Laboratory staff who bank cell and blood samples open and close hundreds of small screw-cap vials a day with a pipette in one hand. In an ordinary rack the tube turns with its cap, so the pipette has to be put down. They need a 50-place bench rack, supplied with its vials, in which any cap comes off and goes back on one-handed. The rack is carried by a handle at each end and counted by row.

The maker moulds plastic laboratory ware and has a clean room. There is money for one rack tool, and for one minute of hand work per rack before it is filled. Vials are sold sterile for single use, must show their volume, and must also fit other makers' racks.

| Need | Target or limit |
|---|---|
| Volume | 20,000 racks a year, each with 50 vials |
| Vial, standard | 12.4 mm across, cap up to 13.5, 48 to 49 high capped |
| Rack hole, standard | 12.7 to 13.8 mm clear |
| Sample | 2.0 ml, with room to freeze |
| Footprint over handles | 235 x 115 mm |
| Empty rack | 130 g at most |
| Between upright caps | 4 mm or more |
| Vial above the rack's top | 30 mm or more |
| Tube held against turning | 0.3 N m both ways, 15° free turn at most |
| Lifting a vial out | under 1 N |
| Cap sealed | by 0.2 N m or less |
| Corner vial, rack otherwise empty | opens and closes under a 10 N push; no tipping or sliding |
| Each handle | 20 N, no lasting bend; 16 mm finger room below |
| Temperature | rack -90 to 121 °C; vials down to -196 °C |
| Cleaning | ethanol, bleach, steam; no trapped water |
| Factory cost | rack €3, capped vial €0.12 |

The designer's answer:

**What has to stay still**

Two things can turn when a cap is twisted: the tube in the rack, and the rack on the bench. A hard hand gives 0.3 N m at the tube. The bench case is a lone corner vial in an empty rack, with 10 N pressing down and little weight to help.

I start with the tube. A gripping well is the simplest idea. At a radius of 5.9 mm, 300 N mm is 51 N of friction, and at a coefficient of 0.3 that takes 170 N of squeeze. The vial would then need about 51 N to pull out, against a limit of 1 N. The lock must be positive in turning and free in lifting.

Flats on the outside would do that, but a hexagon inside the standard 12.4 mm circle is only 10.7 across its flats. Round a 9.5 bore that leaves 0.6 mm of wall. So the outside stays round and the lock goes under the vial, in a hollow foot with teeth that drops over keys on the well's floor.

**Keys and teeth**

I use six of each, so a vial never needs more than 30° of turn to find its place. The keys are 34° wide, 3 mm high, and run from radius 2.2 to 4.4. The teeth are 18° wide and reach in to radius 3. That leaves 4° each way, and the mould draft adds about half a degree, so the free turn is about 9° in all. Both have 35° roofs, steeper than the 17° friction angle of plastic at 0.3, so a vial set down on the ridges slides aside with a light twist. It then drops the last 2.8 mm.

Tooth and key meet at a mean radius of 3.7 mm: 300 / 3.7 = 81 N, or 13.5 N per key if all six share. That acts about 1.4 mm up, giving 19 N mm on a wedge-shaped root with a section modulus of 1.24 mm³, so 15 MPa. A tooth held by the foot's wall alone sees about 10 MPa. Polypropylene yields near 30 MPa, so it takes both for a short twist. The flanks have only 0.5° of draft, so turning does not lift the vial.

**Fifty cups in one piece**

Seven rows do not fit: even at a 17.5 mm pitch, six pitches and one well come to 118 mm, over the 115 limit before any wall. Six rows fit, but fifty does not divide by six and counting suffers. I take five rows of ten at 19 mm. Caps of 13.5 then stand 5.5 apart, and the cups below have 3.5 mm between them at the deck.

A drilled-looking solid block would be about 196 x 102 x 23 mm less its wells, some 356 cm³ and over 300 g. A perforated deck above a separate keyed floor is light, but it needs a second tool and has a joint that holds wash water. The single-tool limit and the €3 aim both point to one moulding: a 2 mm deck, a skirt, and fifty cups hanging from the deck, with walls of 1.1 to 1.2 mm. Each floor has a 2.5 mm drain.

The wells are 13.1 mm at the deck, before the rounded mouth, and 12.8 at the floor. The vial has the same taper, so the play is 0.53 mm a side at both levels, above the small rounding at the floor. At 15.5 deep, a vial can lean 4° at most; at 10 deep it would be 6°. The chosen depth leaves 33.25 mm of capped vial above the deck.

Webs run along the rows and columns, from cup to cup and out to the skirt; only at the rack's centre does a foot socket take a web's place. They are 13 mm deep and 1.1 thick at the deck, about half the deck's thickness, which limits sink marks on top. They pass the twist from a cup into the whole body.

The material is polypropylene. It takes 121 °C steam, bleach and ethanol. ABS softens in the steriliser, and polycarbonate suffers from repeated steam and alkaline cleaners. The price is that polypropylene is brittle at -90 °C, so a cold rack may break if dropped. That stays open until a tougher grade is tried.

**Grip on the bench**

If the feet stood half a pitch inside the corner wells, at x = 76, a 10 N push on the outer edge of a corner cap, at x = 92.25, would act 16 mm outside their centres: 160 N mm of tipping against about 76 from the rack's own 1 N. In the corners of a plain skirt, at x = ±92.5, they would carry the caps but not the handles: pressing down 4 mm in from a tab's tip would tip the empty rack at about 10 N, and one full of empty vials at 23 N. With blood in open vials that is a dangerous spill.

So the skirt's corners run out in four hollow ears, and the outer feet stand in these at x = ±105.5, level with the tabs' tips, and y = ±45. The outer edge of an upright, centred corner cap, at 92.25 and 44.75, lies inside those lines. Leaned fully outward it passes the line along the rack's side by about 3 mm; 10 N there gives 30 N mm, against 45 from the rack's weight.

Rubber is needed for friction. I estimate that the corner case resists 350 N mm at a coefficient of 0.8 and 220 at 0.5; bare plastic at 0.25 would give about 110, less than the 120 I expect for closing a cap. Silicone of a cold grade stays rubbery in the freezer and survives steam. Polypropylene takes glue poorly, so each foot has a barb that snaps behind a ledge in a slit socket. A fifth foot in the middle props the deck if it sags. It stands 0.3 mm short, so that a bowed rack cannot pivot on it.

**Handles without slides**

Each handle is a tab 62 wide and 2 thick with its underside at 18.5 mm. With 20 N at its tip, 8.5 mm from the wall, the root sees 170 N mm over a modulus of 41 mm³, about 4 MPa. The mould's parting line runs round the rim of the skirt and its ears and steps up under the tabs, and the panel below each tab is drafted toward the rim. No slide is needed there. Only the ledges in the foot sockets are undercut; a sleeve round the free side of each socket drops back first, so that the slit wall can spring off its pin.

**Vial, cap and seal**

An inside thread would narrow the mouth and put sample in the thread, so the cap screws over the outside. The bore is 9.5 mm at the mouth and the vial holds 2.45 ml to the brim. Two millilitres swell to about 2.18 on freezing and end 3 mm below the cap's plug.

A plastic plug wedged into a plastic neck relies on a tight fit that relaxes with time. I use a bought silicone O-ring, 8.5 x 1 mm, held on the plug and pressed by the vial's rim. At the working position it is squeezed 20%. Another 0.05 mm, or 12° of the 1.5 mm pitch, lands the cap's mouth on the vial's shoulder, so a harder hand stops at 25%. Cap and vial are both medical polypropylene and shrink alike in the cold.

At a million a year, vials and caps are injection moulded in 16-cavity tools whose pin gates tear off on opening. The rack needs only one cavity. The feet are compression moulded.

**Order of assembly**

The rack cools flat, is turned over, and gets its five feet by hand. Separately, a ring is pushed over each cap's plug and the cap is screwed onto its vial. The capped vials are lowered into the wells until they drop between the keys.

**Check against the brief**

- Places and standard sizes: met but for the caps. Fifty wells, 12.8 to 13.1 mm; vials 12.4 across and 48.75 high. The caps are drawn at their 13.5 limit and must shrink by their tolerance. The vials enter standard holes elsewhere; whether their feet clear other makers' keys is to be tried.
- Sample: met, 2.45 ml to the brim against 2.18 frozen; a moulded scale shows 0.2 to 1.8 ml. The 2.0 ml level, 0.9 mm above the shoulder, still needs a mark.
- Footprint: met, 222 x 102 mm over the ears, which stand out 5.5 mm past the handles.
- Empty mass: met, about 105 g (235 g with empty vials, less 50 x 2.6 g).
- Between caps: met, 5.5 mm, and 4.4 with two upright vials pushed together. Fingers still do not fit between, so inner caps are gripped from above. Whether one hand can turn them in a full rack is not shown; if not, they need a hand driver that fits over the cap, as the 49 mm limit leaves only 0.25 mm for a taller one.
- Vial above the top: met, 33.25 mm.
- Turning: free turn met, about 9°. Strength is to be tested: 15 MPa in the keys assumes that all six share the load. If the keys yield, they must be wider.
- Lifting out: met, a vial with 2 ml in it weighs about 0.05 N and nothing grips it.
- Sealing torque: about 120 N mm estimated, to be tested.
- Corner vial: no tipping, met. Sliding is to be tested, as a wet bench cuts the margin. A hard 0.3 N m twist there would turn an empty rack wherever the coefficient is below about 0.7; feet that slip need a softer rubber.
- Handles: 20 N met, 4 MPa against the yield of about 30; finger room met, 18.5 mm. The tabs reach no further out than the centres of the outer feet, so pressing down on a handle does not tip the rack.
- Temperature: polypropylene melts near 160 °C, but how well the rack keeps its shape through repeated steam at 121 is to be tested. Cold handling of the rack, and the seal at -196 °C, where silicone is hard, are to be tested.
- Cleaning: met by material; wells drain through their floors and sockets through their slits, but how dry the flat floors end up is to be tested.
- Sterile vials: not shown. The method, a polypropylene grade that stands it and the pack have to be chosen and validated.
- Volume: served by the tools described, but a machine to fit the rings and caps is still to be specified. The minute of hand work, for five push-in feet, is to be timed.
- Cost: not costed; both prices must be worked out before release. One rack tool without slides under the tabs, snapped-in feet, 16-cavity vial tools and a standard ring serve it.

design.py (build123d, millimetres) builds the pieces and their assembly, and ends with product, the parts list, where each made piece names the folder of its shop programs. Its other words: bodies: what moves as one, the first standing still; joins: how the copies of a body hold; joints: a tree, each at 0 in the pose drawn; holds_by: the pair that keeps a setting, or hand, or load; loose: taken away before the rest moves; stops: copies that meet at the end of a range; order: each copy with the way it comes from, and how far; show: about six seconds of the product at work; comes_out: pulls right out; carries: the load of its use; yearly: how many are made in a year; spec: the ratings, loads, sizes and flows of such a product; turn: leaves its place by turning.

FILE: design.py
"""Locking rack for fifty 2 ml cryovials, 5 x 10, with its vials."""
from math import pi, radians, tan

from build123d import *


DRAFT, BOSS_DRAFT = 0.5, 1  # wells, webs, vial and cap; cups and sockets

# Rack
LENGTH, WIDTH, CORNER_R = 196, 102, 4.5  # at the skirt's rim
RIM_Z, DECK_Z, DECK_R, FLARE = 1, 24, 2.5, 3
WALL, INNER_FLARE, INNER_R = 2, 2, 0.8
PANEL_X, PANEL_W, PANEL_SLANT, PANEL_DRAFT = 97.5, 70, 7, 1  # the panel under each tab, and its width at the rim
TAB_X, TAB_W, TAB_Z, TAB_T = 105.5, 62, 18.5, 2
LOBES, SCALLOP, TAB_CORNER_R, TAB_EDGE_R, TAB_ROOT_R = 3, 1.8, 4, 0.8, 1.2
EAR_X, EAR_Y, EAR_W = 111, 43.5, 14  # hollow ears at the skirt's corners: tip, middle and width at the rim; as high as the tabs
COLUMNS, ROWS, PITCH = 10, 5, 19
WELL_D, LEAD_IN = 13.1, 0.5  # cryovial hole: 12.7 to 13.8 clear, above the keys
WELL_DEPTH, WELL_R, FLOOR_T, DRAIN_D = 15.5, 0.4, 1.5, 2.5
CUP_WALL, CUP_EDGE_R, WEB_T, WEB_H = 1.2, 1.2, 1.1, 13
MARK_R, MARK_DEPTH, MARK_OFFSET = 1.5, 0.3, 7  # arrow beside well A1
FLOOR_Z = DECK_Z - WELL_DEPTH
CUP_Z = FLOOR_Z - FLOOR_T
CEILING_Z = DECK_Z - WALL
WELLS = [((c - (COLUMNS - 1) / 2) * PITCH, (r - (ROWS - 1) / 2) * PITCH) for r in range(ROWS) for c in range(COLUMNS)]

# Lock: keys on the well's floor stand between the teeth of the vial's star foot
KEYS, KEY_ANGLE, KEY_RADII, KEY_H = 6, 34, (2.2, 4.4), 3  # 15 MPa over the root under 0.3 N m; no standard sets the pattern
TOOTH_ANGLE, TOOTH_R, TOOTH_Z, ROOF_SLOPE = 18, 3, 0.2, 35
BACKLASH = (360 / KEYS - KEY_ANGLE - TOOTH_ANGLE) / 2  # degrees each way

# Feet: one in each ear, level with the tabs' tips so that a press on a handle can't tip the rack, and one in the middle; each snaps behind the ledge of a slit socket
FOOT_X, FOOT_Y, FOOT_D, FOOT_R = TAB_X, 45, 7.5, 0.6
MIDDLE_LIFT = 0.3  # the middle foot only props a sagging deck, so that a bowed rack can't pivot on it
STEM_D, STEM_L, STEM_TIP_D = 5.2, 4.5, 4.4
BARB_D, BARB_Z, BARB_LAND = 5.8, 1.3, 1.2  # from the head's shoulder
SOCKET_BORE, SOCKET_WALL, LEDGE, LEDGE_H = 5.5, 1.2, 0.25, 1.2
SLIT_W, SLIT_ANGLE = 2, 70  # two slits let the socket spring, rinse and drain
FEET = [((0, 0, MIDDLE_LIFT), 0), ((-FOOT_X, -FOOT_Y, 0), 45), ((FOOT_X, -FOOT_Y, 0), 135), ((FOOT_X, FOOT_Y, 0), 225), ((-FOOT_X, FOOT_Y, 0), 315)]  # sole, and the way midway between the slits

# Vial: cryovial, 2 ml, 12.4 across and 48 to 49 high with its cap
VIAL_D, VIAL_H, SHOULDER_Z = 12.4, 43, 35.7
THREAD_D, THREAD_PITCH, THREAD_DEPTH, TURNS = 11.9, 1.5, 0.4, 3
CREST_D = THREAD_D - 2 * THREAD_DEPTH  # clear bore of the cap's thread
LIP_D, LIP_R = 10.9, 0.15  # the sealing rim, rounded on both edges
BORE_D, BOWL_Z, BOWL_WALL = 9.5, 9, 1.5  # bore, and centre of its round bottom: 2.45 ml, room for 2 ml to freeze
STAR_D, STAR_DEPTH = 10, 5  # hollow of the foot
TICK_UL, TICKS, TICK_W, TICK_DEPTH, TICK_LENGTHS = 100, range(2, 19), 0.3, 0.1, (2.5, 4)

# Cap and its seal
CAP_D, CAP_H, CAP_RIM_H = 13.5, 13, 1  # the smooth rim at the mouth lies level with the ribs
CROWN_D, CROWN_H, CAP_EDGE_R, RECESS_D = 12, 1.6, 0.5, 8.8
FLUTES, FLUTE_R, FLUTE_DEPTH = 60, 0.35, 0.12
RING_BORE, RING_CORD, SQUEEZE = 8.5, 1, 0.2  # O-ring, squeezed 20% by the rim at about 120 N mm, sizes
STOP_GAP = 0.05  # a harder turn lands the cap's mouth on the vial's shoulder, at 25% squeeze
GROOVE_D, GROOVE_H = 8.8, 0.8  # the ring's room, 84% full: from this groove behind the plug's bead out to a smooth wall in line with the crests
PLUG_D, PLUG_L, PLUG_WALL, CAP_FLOOR, CAP_CHAMFER = 9.1, 1.5, 0.8, 1.5, 0.2  # the plug ends above the thread
CAP_Z = SHOULDER_Z + STOP_GAP
SEAT_Z = VIAL_H + RING_CORD - SQUEEZE - CAP_Z  # the ring's seat, from the cap's mouth
PLUG_Z = SEAT_Z - PLUG_L
CAP_THREAD_TOP = PLUG_Z - CAP_CHAMFER
THREAD_TOP = CAP_Z + CAP_RIM_H + TURNS * THREAD_PITCH
LIP_Z = THREAD_TOP + THREAD_DEPTH


def slope(height, angle=DRAFT):
    return height * tan(radians(angle))


def make_wedge(radii, angle, height):
    """A key or tooth along +x: radial flanks, and a roof that turns its mate aside."""
    with BuildPart() as wedge:
        with BuildSketch():
            half = [(r, slope(r, angle / 2)) for r in radii]
            Polygon(*[(x, -y) for x, y in half], *half[::-1], align=None)
        extrude(amount=height, taper=DRAFT)
        with BuildSketch(Plane.YZ):
            eave = height / slope(1, ROOF_SLOPE)
            Polygon((-eave, 0), (eave, 0), (0, height), align=None)
        extrude(amount=radii[1], mode=Mode.INTERSECT)
    return wedge.part


def make_panel_prism(start):
    """The outline of an end panel, drawn out along +x from start."""
    with BuildPart() as prism:
        with BuildSketch(Plane.YZ.offset(start)):
            with Locations((0, RIM_Z)):
                Trapezoid(PANEL_W, TAB_Z - RIM_Z, 90 - PANEL_SLANT, align=(Align.CENTER, Align.MIN))
        extrude(amount=LENGTH / 2)
    return prism.part


def make_tab():
    root, notch, lobe = LENGTH / 2 - WALL, TAB_X - SCALLOP, TAB_W / LOBES
    with BuildPart() as tab:
        with BuildSketch(Plane.XY.offset(TAB_Z)) as plan:
            with BuildLine():
                for y in (-lobe, 0, lobe):
                    ThreePointArc((notch, y - lobe / 2), (TAB_X, y), (notch, y + lobe / 2))
                Polyline((notch, TAB_W / 2), (root, TAB_W / 2), (root, -TAB_W / 2), (notch, -TAB_W / 2))
            make_face()
            fillet(plan.vertices().group_by(Axis.X)[-1], TAB_CORNER_R)
        extrude(amount=TAB_T)
        fillet([e for e in tab.edges().group_by(Axis.Z)[-1] if e.center().X > root + WALL / 2], TAB_EDGE_R)
    return tab.part


def make_ears():
    """A bar along one long side; only its ends show, as ears past the skirt's corners."""
    with BuildPart() as ears:
        with BuildSketch(Plane.XY.offset(RIM_Z)):
            with Locations((0, EAR_Y)):
                RectangleRounded(2 * EAR_X, EAR_W, CORNER_R)
        extrude(amount=TAB_Z + TAB_T - RIM_Z, taper=FLARE)
        fillet(ears.edges().group_by(Axis.Z)[-1], DECK_R)
    return ears.part


def make_cup():
    """The outside of one well, blended into the underside of the deck."""
    top_r = WELL_D / 2 + CUP_WALL
    with BuildPart() as cup:
        with BuildSketch(Plane.XZ) as section:
            Polygon((0, CUP_Z), (top_r - slope(CEILING_Z - CUP_Z, BOSS_DRAFT), CUP_Z), (top_r, CEILING_Z), (top_r + CUP_WALL, CEILING_Z), (0, DECK_Z), align=None)
            fillet(section.vertices().sort_by_distance((top_r, CUP_Z))[0], CUP_EDGE_R)
            fillet(section.vertices().sort_by_distance((top_r, CEILING_Z))[0], WELL_R)
        revolve(axis=Axis.Z)
    return cup.part


def make_well():
    """The room in one well: bore, rounded mouth and drain, less the keys."""
    key = make_wedge(KEY_RADII, KEY_ANGLE, KEY_H)
    with BuildPart() as well:
        with BuildSketch(Plane.XZ) as section:
            Polygon((0, FLOOR_Z), (WELL_D / 2 - slope(WELL_DEPTH), FLOOR_Z), (WELL_D / 2, DECK_Z), (WELL_D / 2 + CUP_WALL, DECK_Z), (0, DECK_Z + WALL), align=None)
            fillet(section.vertices().sort_by_distance((WELL_D / 2, FLOOR_Z))[0], WELL_R)
            fillet(section.vertices().sort_by_distance((WELL_D / 2, DECK_Z))[0], LEAD_IN)
        revolve(axis=Axis.Z)
        with BuildSketch(Plane.XY.offset(CUP_Z)):
            Circle(DRAIN_D / 2)
        extrude(amount=FLOOR_T, taper=DRAFT)
        with Locations((0, 0, FLOOR_Z)), PolarLocations(0, KEYS):
            add(key, mode=Mode.SUBTRACT)
    return well.part


def make_socket():
    """A slit tube that hangs from the deck or an ear's roof; the ledge in its mouth has a sloped back, to strip from the mould."""
    bore_r, ledge_z, taper = SOCKET_BORE / 2, RIM_Z + LEDGE_H, slope(DECK_Z - RIM_Z, BOSS_DRAFT)
    with BuildPart() as socket:
        with BuildSketch(Plane.XZ):
            Polygon((bore_r - LEDGE, RIM_Z), (bore_r + SOCKET_WALL, RIM_Z), (bore_r + SOCKET_WALL + taper, DECK_Z),
                    (bore_r - taper, DECK_Z), (bore_r, ledge_z + LEDGE), (bore_r - LEDGE, ledge_z), align=None)
        revolve(axis=Axis.Z)
        with BuildSketch(Plane.XY.offset(RIM_Z)):
            with PolarLocations(SOCKET_BORE * 0.75, 2, -SLIT_ANGLE, 2 * SLIT_ANGLE, endpoint=True):
                Rectangle(SOCKET_BORE, SLIT_W)
        extrude(amount=DECK_Z, taper=DRAFT, mode=Mode.SUBTRACT)
    return socket.part


def make_underside():
    """The open room under the deck, between webs, sockets and cups."""
    cup, socket = make_cup(), make_socket()
    inset = WALL + slope(CEILING_Z - RIM_Z, FLARE) - slope(CEILING_Z - RIM_Z, INNER_FLARE)
    with BuildPart() as room:
        with BuildSketch(Plane.XY.offset(RIM_Z)):
            RectangleRounded(LENGTH - 2 * inset, WIDTH - 2 * inset, CORNER_R - inset)
        extrude(amount=CEILING_Z - RIM_Z, taper=INNER_FLARE)
        fillet(room.edges().group_by(Axis.Z)[-1], INNER_R)
        # On into the ears
        with BuildSketch(Plane.XY.offset(RIM_Z)):
            with GridLocations(0, 2 * EAR_Y, 1, 2):
                RectangleRounded(2 * (EAR_X - inset), EAR_W - 2 * inset, CORNER_R - inset)
        extrude(amount=TAB_Z - RIM_Z, taper=INNER_FLARE)
        # Webs from cup to cup and on to the skirt
        ceiling = Plane.XY.offset(CEILING_Z)
        for size, grid in (((LENGTH, WEB_T), (0, PITCH, 1, ROWS)), ((WEB_T, WIDTH), (PITCH, 0, COLUMNS, 1))):
            with BuildSketch(ceiling):
                with GridLocations(*grid):
                    Rectangle(*size)
            extrude(amount=-WEB_H, taper=DRAFT, mode=Mode.SUBTRACT)
        # Sockets for the feet; the middle one takes the place of a web
        with BuildSketch(ceiling):
            Circle(SOCKET_BORE / 2)
        extrude(amount=-WEB_H)
        with Locations(*[Location(at, turn) for at, turn in FEET]):
            add(socket, mode=Mode.SUBTRACT)
        # Cups
        with Locations(*WELLS):
            add(cup, mode=Mode.SUBTRACT)
    return room.part


def make_rack():
    tab, ears, prism, underside, well = make_tab(), make_ears(), make_panel_prism(LENGTH / 2 - WALL), make_underside(), make_well()
    with BuildPart() as rack:
        # Deck and flared skirt
        with BuildSketch(Plane.XY.offset(RIM_Z)):
            RectangleRounded(LENGTH, WIDTH, CORNER_R)
        extrude(amount=DECK_Z - RIM_Z, taper=FLARE)
        fillet(rack.edges().group_by(Axis.Z)[-1], DECK_R)
        # Tabs, blended into the end walls
        with PolarLocations(0, 2):
            add(tab)
        fillet([e for e in rack.edges(Select.NEW) if e.bounding_box().max.Z > TAB_Z + TAB_T / 2], TAB_ROOT_R)
        # End panels, drafted toward the rim so that the tabs need no slides
        with PolarLocations(0, 2):
            add(prism, mode=Mode.SUBTRACT)
        with BuildSketch(Plane.XZ):
            with Locations((0, TAB_Z)):
                Trapezoid(2 * PANEL_X, TAB_Z - RIM_Z, 90 - PANEL_DRAFT, rotation=180, align=(Align.CENTER, Align.MIN))
        panels = extrude(amount=WIDTH / 2, both=True, mode=Mode.PRIVATE) & prism
        with PolarLocations(0, 2):
            add(panels)
        # Ears for the outer feet
        with PolarLocations(0, 2):
            add(ears)
        # Arrow at well A1
        x, y = WELLS[-COLUMNS]
        with BuildSketch(Plane.XY.offset(DECK_Z)):
            with Locations((x - MARK_OFFSET, y + MARK_OFFSET)):
                RegularPolygon(MARK_R, 3, rotation=-45)
        extrude(amount=-MARK_DEPTH, mode=Mode.SUBTRACT)
        # Open underside, then the wells
        add(underside, mode=Mode.SUBTRACT)
        with Locations(*WELLS):
            add(well, mode=Mode.SUBTRACT)
    return rack.part


def make_foot():
    barb_z, tip_z = RIM_Z + BARB_Z, RIM_Z + STEM_L
    with BuildPart() as foot:
        with BuildSketch(Plane.XZ) as section:
            Polygon(
                (0, 0), (FOOT_D / 2, 0), (FOOT_D / 2, RIM_Z), (STEM_D / 2, RIM_Z), (STEM_D / 2, barb_z),  # head and stem
                (BARB_D / 2, barb_z), (BARB_D / 2, barb_z + BARB_LAND), (STEM_TIP_D / 2, tip_z), (0, tip_z), align=None)  # barb and lead-in
            fillet(section.vertices().sort_by_distance((FOOT_D / 2, 0))[0], FOOT_R)
        revolve(axis=Axis.Z)
    return foot.part


def make_vial():
    bowl_r, foot_r = BORE_D / 2 - slope(VIAL_H - BOWL_Z), VIAL_D / 2 - slope(SHOULDER_Z)
    tooth = Pos(0, 0, STAR_DEPTH) * Rot(180, 0, 0) * make_wedge((TOOTH_R, (STAR_D / 2 + foot_r) / 2), TOOTH_ANGLE, STAR_DEPTH - TOOTH_Z)
    with BuildPart() as vial:
        with BuildSketch(Plane.XZ):
            Polygon((0, 0), (foot_r, 0), (VIAL_D / 2, SHOULDER_Z), (THREAD_D / 2, SHOULDER_Z), (THREAD_D / 2, THREAD_TOP),
                    (LIP_D / 2, LIP_Z), (LIP_D / 2 - slope(VIAL_H - LIP_Z), VIAL_H), (0, VIAL_H), align=None)
        revolve(axis=Axis.Z)
        # Star foot: a hollow round the bowl, with teeth
        with BuildSketch(Plane.XZ):
            Polygon((0, 0), (STAR_D / 2, 0), (STAR_D / 2 - slope(STAR_DEPTH), STAR_DEPTH), (0, STAR_DEPTH), align=None)
            with Locations((0, BOWL_Z)):
                Circle(bowl_r + BOWL_WALL, mode=Mode.SUBTRACT)
        revolve(axis=Axis.Z, mode=Mode.SUBTRACT)
        with PolarLocations(0, KEYS, start_angle=180 / KEYS):
            add(tooth)
        # Round-bottomed bore
        with BuildSketch(Plane.XZ):
            with BuildLine():
                Polyline((0, BOWL_Z - bowl_r), (0, VIAL_H), (BORE_D / 2, VIAL_H), (bowl_r, BOWL_Z))
                RadiusArc((bowl_r, BOWL_Z), (0, BOWL_Z - bowl_r), bowl_r)
            make_face()
        revolve(axis=Axis.Z, mode=Mode.SUBTRACT)
        fillet(vial.edges().group_by(Axis.Z)[-1], LIP_R)
        # Scale, its heights worked out from the bowl and the tapered bore; long ticks at each 0.5 ml
        for n in TICKS:
            level_r = (bowl_r**3 + 3 * slope(n * TICK_UL - 2 / 3 * pi * bowl_r**3) / pi) ** (1 / 3)
            z = BOWL_Z + (level_r - bowl_r) / slope(1)
            with BuildSketch(Plane.XY.offset(z)):
                Rectangle(VIAL_D, TICK_LENGTHS[n % 5 == 0], align=(Align.MIN, Align.CENTER))
                Circle(foot_r + slope(z) - TICK_DEPTH, mode=Mode.SUBTRACT)
            extrude(amount=TICK_W / 2, both=True, mode=Mode.SUBTRACT)
    return vial.part


def make_cap():
    shoulder_z, floor_z, bead_z, hollow_r = CAP_H - CROWN_H, SEAT_Z + CAP_FLOOR, SEAT_Z - GROOVE_H, PLUG_D / 2 - PLUG_WALL
    with BuildPart() as cap:
        with BuildSketch(Plane.XZ) as section:
            Polygon(
                (THREAD_D / 2, 0), (CAP_D / 2, 0), (CAP_D / 2 - slope(shoulder_z), shoulder_z),  # skirt
                (CROWN_D / 2, shoulder_z), (CROWN_D / 2 - slope(CROWN_H), CAP_H),  # crown
                (RECESS_D / 2, CAP_H), (RECESS_D / 2 - slope(CAP_H - floor_z), floor_z), (0, floor_z),  # recess for a colour disc
                (0, SEAT_Z), (hollow_r - slope(PLUG_L), SEAT_Z), (hollow_r, PLUG_Z), (PLUG_D / 2, PLUG_Z),  # plug
                (PLUG_D / 2, bead_z - CAP_CHAMFER), (GROOVE_D / 2, bead_z), (GROOVE_D / 2, SEAT_Z - CAP_CHAMFER), (PLUG_D / 2, SEAT_Z),  # bead and ring groove
                (CREST_D / 2 - slope(PLUG_L), SEAT_Z), (CREST_D / 2, PLUG_Z), (THREAD_D / 2, CAP_THREAD_TOP), align=None)  # gland and thread
            levels = section.vertices().group_by(Axis.Y)
            fillet([*levels[-1], levels[-2].sort_by(Axis.X)[-1]], CAP_EDGE_R)
            fillet(section.vertices().sort_by_distance((RECESS_D / 2, floor_z))[0], CAP_EDGE_R)
            chamfer(section.vertices().sort_by_distance((PLUG_D / 2, PLUG_Z))[0], CAP_CHAMFER)
        revolve(axis=Axis.Z)
        # Grip flutes, shallow vees that follow the draft
        with BuildSketch(Plane.XY.offset(CAP_RIM_H)):
            with Locations((CAP_D / 2 - slope(CAP_RIM_H) - FLUTE_DEPTH + FLUTE_R, 0)):
                RegularPolygon(FLUTE_R, 6)
        flute = extrude(amount=CAP_H, dir=(-slope(1), 0, 1), mode=Mode.PRIVATE)
        with PolarLocations(0, FLUTES, start_angle=180 / FLUTES):
            add(flute, mode=Mode.SUBTRACT)
    return cap.part


def make_ring():
    # As fitted, stretched 3.5% on the plug
    with BuildPart() as ring:
        Torus((GROOVE_D + RING_CORD) / 2, RING_CORD / 2)
    return ring.part


if __name__ == "__main__":
    rack, foot, vial, cap, ring = make_rack(), make_foot(), make_vial(), make_cap(), make_ring()
    assembly = Compound(children=[
        Location((0, 0, 0)) * rack,  # Rack-1
        *[Location(at) * foot for at, _ in FEET],  # Foot
        *[Location((x, y, FLOOR_Z)) * vial for x, y in WELLS],  # Cryovial
        *[Location((x, y, FLOOR_Z + CAP_Z)) * cap for x, y in WELLS],  # Cap
        *[Location((x, y, FLOOR_Z + VIAL_H + (RING_CORD - SQUEEZE) / 2)) * ring for x, y in WELLS],  # Seal ring
    ])

PLACES = dict(enumerate(WELLS, 1))
UP, DOWN = [0, 0, 1], [0, 0, -1]
LIFT, OPEN = 20, 360 * (TURNS + 2)  # the vial clear of its well, the cap's mouth above the rim
SEAL_TURN = round(360 * SQUEEZE / THREAD_PITCH)  # degrees over which the ring is squeezed
NECK_THREAD = {"male": True, "d": THREAD_D, "pitch": THREAD_PITCH, "from": [0, 0, THREAD_TOP], "to": [0, 0, CAP_Z]}
CAP_THREAD = {"male": False, "d": THREAD_D, "pitch": THREAD_PITCH, "from": [0, 0, CAP_RIM_H], "to": [0, 0, CAP_THREAD_TOP]}
CAP_GRIP = {"grip": "Cap-10", "at": [PLACES[10][0], PLACES[10][1] - CAP_D / 2, FLOOR_Z + CAP_Z + CAP_H / 2], "hold": "Rack-1", "source": "worked"}
TAB_GRIP = [TAB_X - TAB_CORNER_R, 0, TAB_Z]
IN_WELL, ON_SEAL = [["Cryovial-10", "Rack-1"]], [["Seal ring-10", "Cryovial-10"], ["Cap-10", "Cryovial-10"]]

product = {
    "name": "50-place locking cryovial rack",
    "yearly": 20000,
    "pieces": {
        "Rack": {"folder": "rack", "material": "PP", "finish": "#2454ae plastic"},
        # The feet are of the cold grade (PVMQ, 60 Shore A), which stays rubbery to -100 C
        "Foot": {"folder": "foot", "material": "silicone", "finish": "black rubber"},
        "Cryovial": {"folder": "cryovial", "material": "PP medical", "finish": "clear", "threads": [NECK_THREAD]},
        "Cap": {"folder": "cap", "material": "PP medical", "finish": "clear", "threads": [CAP_THREAD]},
        "Seal ring": {"bought": f"ORING {RING_BORE}x{RING_CORD}", "material": "silicone", "finish": "white silicone"},
    },
    "bodies": {
        "rack": ["Rack-1"],
        **{f"vial {n}": [f"Cryovial-{n}"] for n in PLACES},
        **{f"cap {n}": [f"Cap-{n}", f"Seal ring-{n}"] for n in PLACES},
    },
    "joins": [
        *[[f"Foot-{n + 1}", "Rack-1", "snap"] for n in range(len(FEET))],
        *[[f"Seal ring-{n}", f"Cap-{n}", "press"] for n in PLACES],  # stretched on over the plug's bead
    ],
    "joints": [
        # The keys limit the turn only in the last 3 mm; higher up a vial turns freely, and it seats in six positions
        *[{"name": f"well {n}", "type": "turn-slide", "on": "rack", "moves": f"vial {n}", "at": [x, y, FLOOR_Z], "axis": UP,
           "range": {"slide": [0, LIFT], "turn": [-BACKLASH, BACKLASH]}, "loose": True} for n, (x, y) in PLACES.items()],
        *[{"name": f"unscrew {n}", "type": "screw", "on": f"vial {n}", "moves": f"cap {n}", "at": [x, y, FLOOR_Z + CAP_Z], "axis": UP,
           "pitch": THREAD_PITCH, "range": [0, OPEN], "comes_out": True, "holds_by": [f"Seal ring-{n}", f"Cryovial-{n}"]} for n, (x, y) in PLACES.items()],
    ],
    "stops": [
        *[{"joint": f"well {n}.turn", "at": at, "between": [f"Cryovial-{n}", "Rack-1"]} for n in PLACES for at in (-BACKLASH, BACKLASH)],
        *[{"joint": f"unscrew {n}", "at": 0, "between": [f"Seal ring-{n}", f"Cryovial-{n}"]} for n in PLACES],
    ],
    "order": [
        {"put": ["Rack-1"]},
        {"put": [f"Foot-{n + 1}" for n in range(len(FEET))], "from": DOWN, "travel": 10},
        # Each vial is capped by itself, and its cap is screwed on, not pushed
        {"group": "caps", "steps": [
            {"put": [f"Cap-{n}" for n in PLACES]},
            {"put": [f"Seal ring-{n}" for n in PLACES], "from": DOWN, "travel": 10}]},
        {"group": "vials", "steps": [
            {"put": [f"Cryovial-{n}" for n in PLACES]},
            {"put": ["@caps"], "from": UP, "travel": 10}]},
        {"put": ["@vials"], "from": UP, "travel": LIFT},
    ],
    "show": [
        {"move": {"well 10.slide": LIFT}, "seconds": 1},
        {"move": {"well 10.slide": 0}, "seconds": 1},
        {"move": {"well 10.turn": BACKLASH}, "seconds": 0.2},
        {"move": {"unscrew 10": OPEN}, "seconds": 2},
        {"move": {"unscrew 10": 0}, "seconds": 2},
        {"move": {"well 10.turn": 0}, "seconds": 0.2},
    ],
    "carries": [{"on": ["Rack-1"], "newtons": 10}],
    "spec": {
        "size": [2 * EAR_X, WIDTH, FLOOR_Z + CAP_Z + CAP_H],
        "grams": 235,  # with fifty empty vials
        "mates": [["Rack-1", "cryovial hole"], ["Cryovial-1", "cryovial"]],
        "wetted": ["Cryovial-1", "Cap-1", "Seal ring-1"],
        "meets": ["water", "ethanol", "bleach", "autoclave"],
        "range_c": [-90, 121],
        "loads": [
            {"on": "Rack-1", "newtons": 20, "way": DOWN, "at": TAB_GRIP},
            {"on": "Cap-25", "newtons": 10, "way": DOWN},
            {"joint": "well 10.turn", "newton_metres": 0.3},
        ],
        "acts": [
            {"act": "lift", "mate": "bench", "grip": "Rack-1", "at": TAB_GRIP, "by": ["weight"], "curve": [[0, 0], [1, 2.3], [50, 2.3]], "source": "worked"},
            {"act": "tube into hole", "joint": "well 10.slide", "from": LIFT, "to": 0, **CAP_GRIP, "by": IN_WELL, "curve": [[LIFT, -0.026], [0, -0.026]]},
            {"act": "turn vial onto its keys", "joint": "well 10.turn", "from": 0, "to": BACKLASH, **CAP_GRIP, "by": [*IN_WELL, "weight"], "curve": [[0, 0.05], [BACKLASH, 0.05]]},
            {"act": "screw cap open", "joint": "unscrew 10", "from": 0, "to": OPEN, **CAP_GRIP, "by": ON_SEAL, "curve": [[0, 70], [SEAL_TURN / 2, 25], [SEAL_TURN, 4], [360 * TURNS, 2], [OPEN, 0]]},
            {"act": "screw cap close", "joint": "unscrew 10", "from": OPEN, "to": 0, **CAP_GRIP, "by": ON_SEAL, "curve": [[OPEN, 0], [360 * TURNS, 2], [SEAL_TURN, 4], [SEAL_TURN / 2, 40], [0, 120]]},
            {"act": "tube from hole", "joint": "well 10.slide", "from": 0, "to": LIFT, **CAP_GRIP, "by": IN_WELL, "curve": [[0, 0.026], [LIFT, 0.026]]},
        ],
    },
}
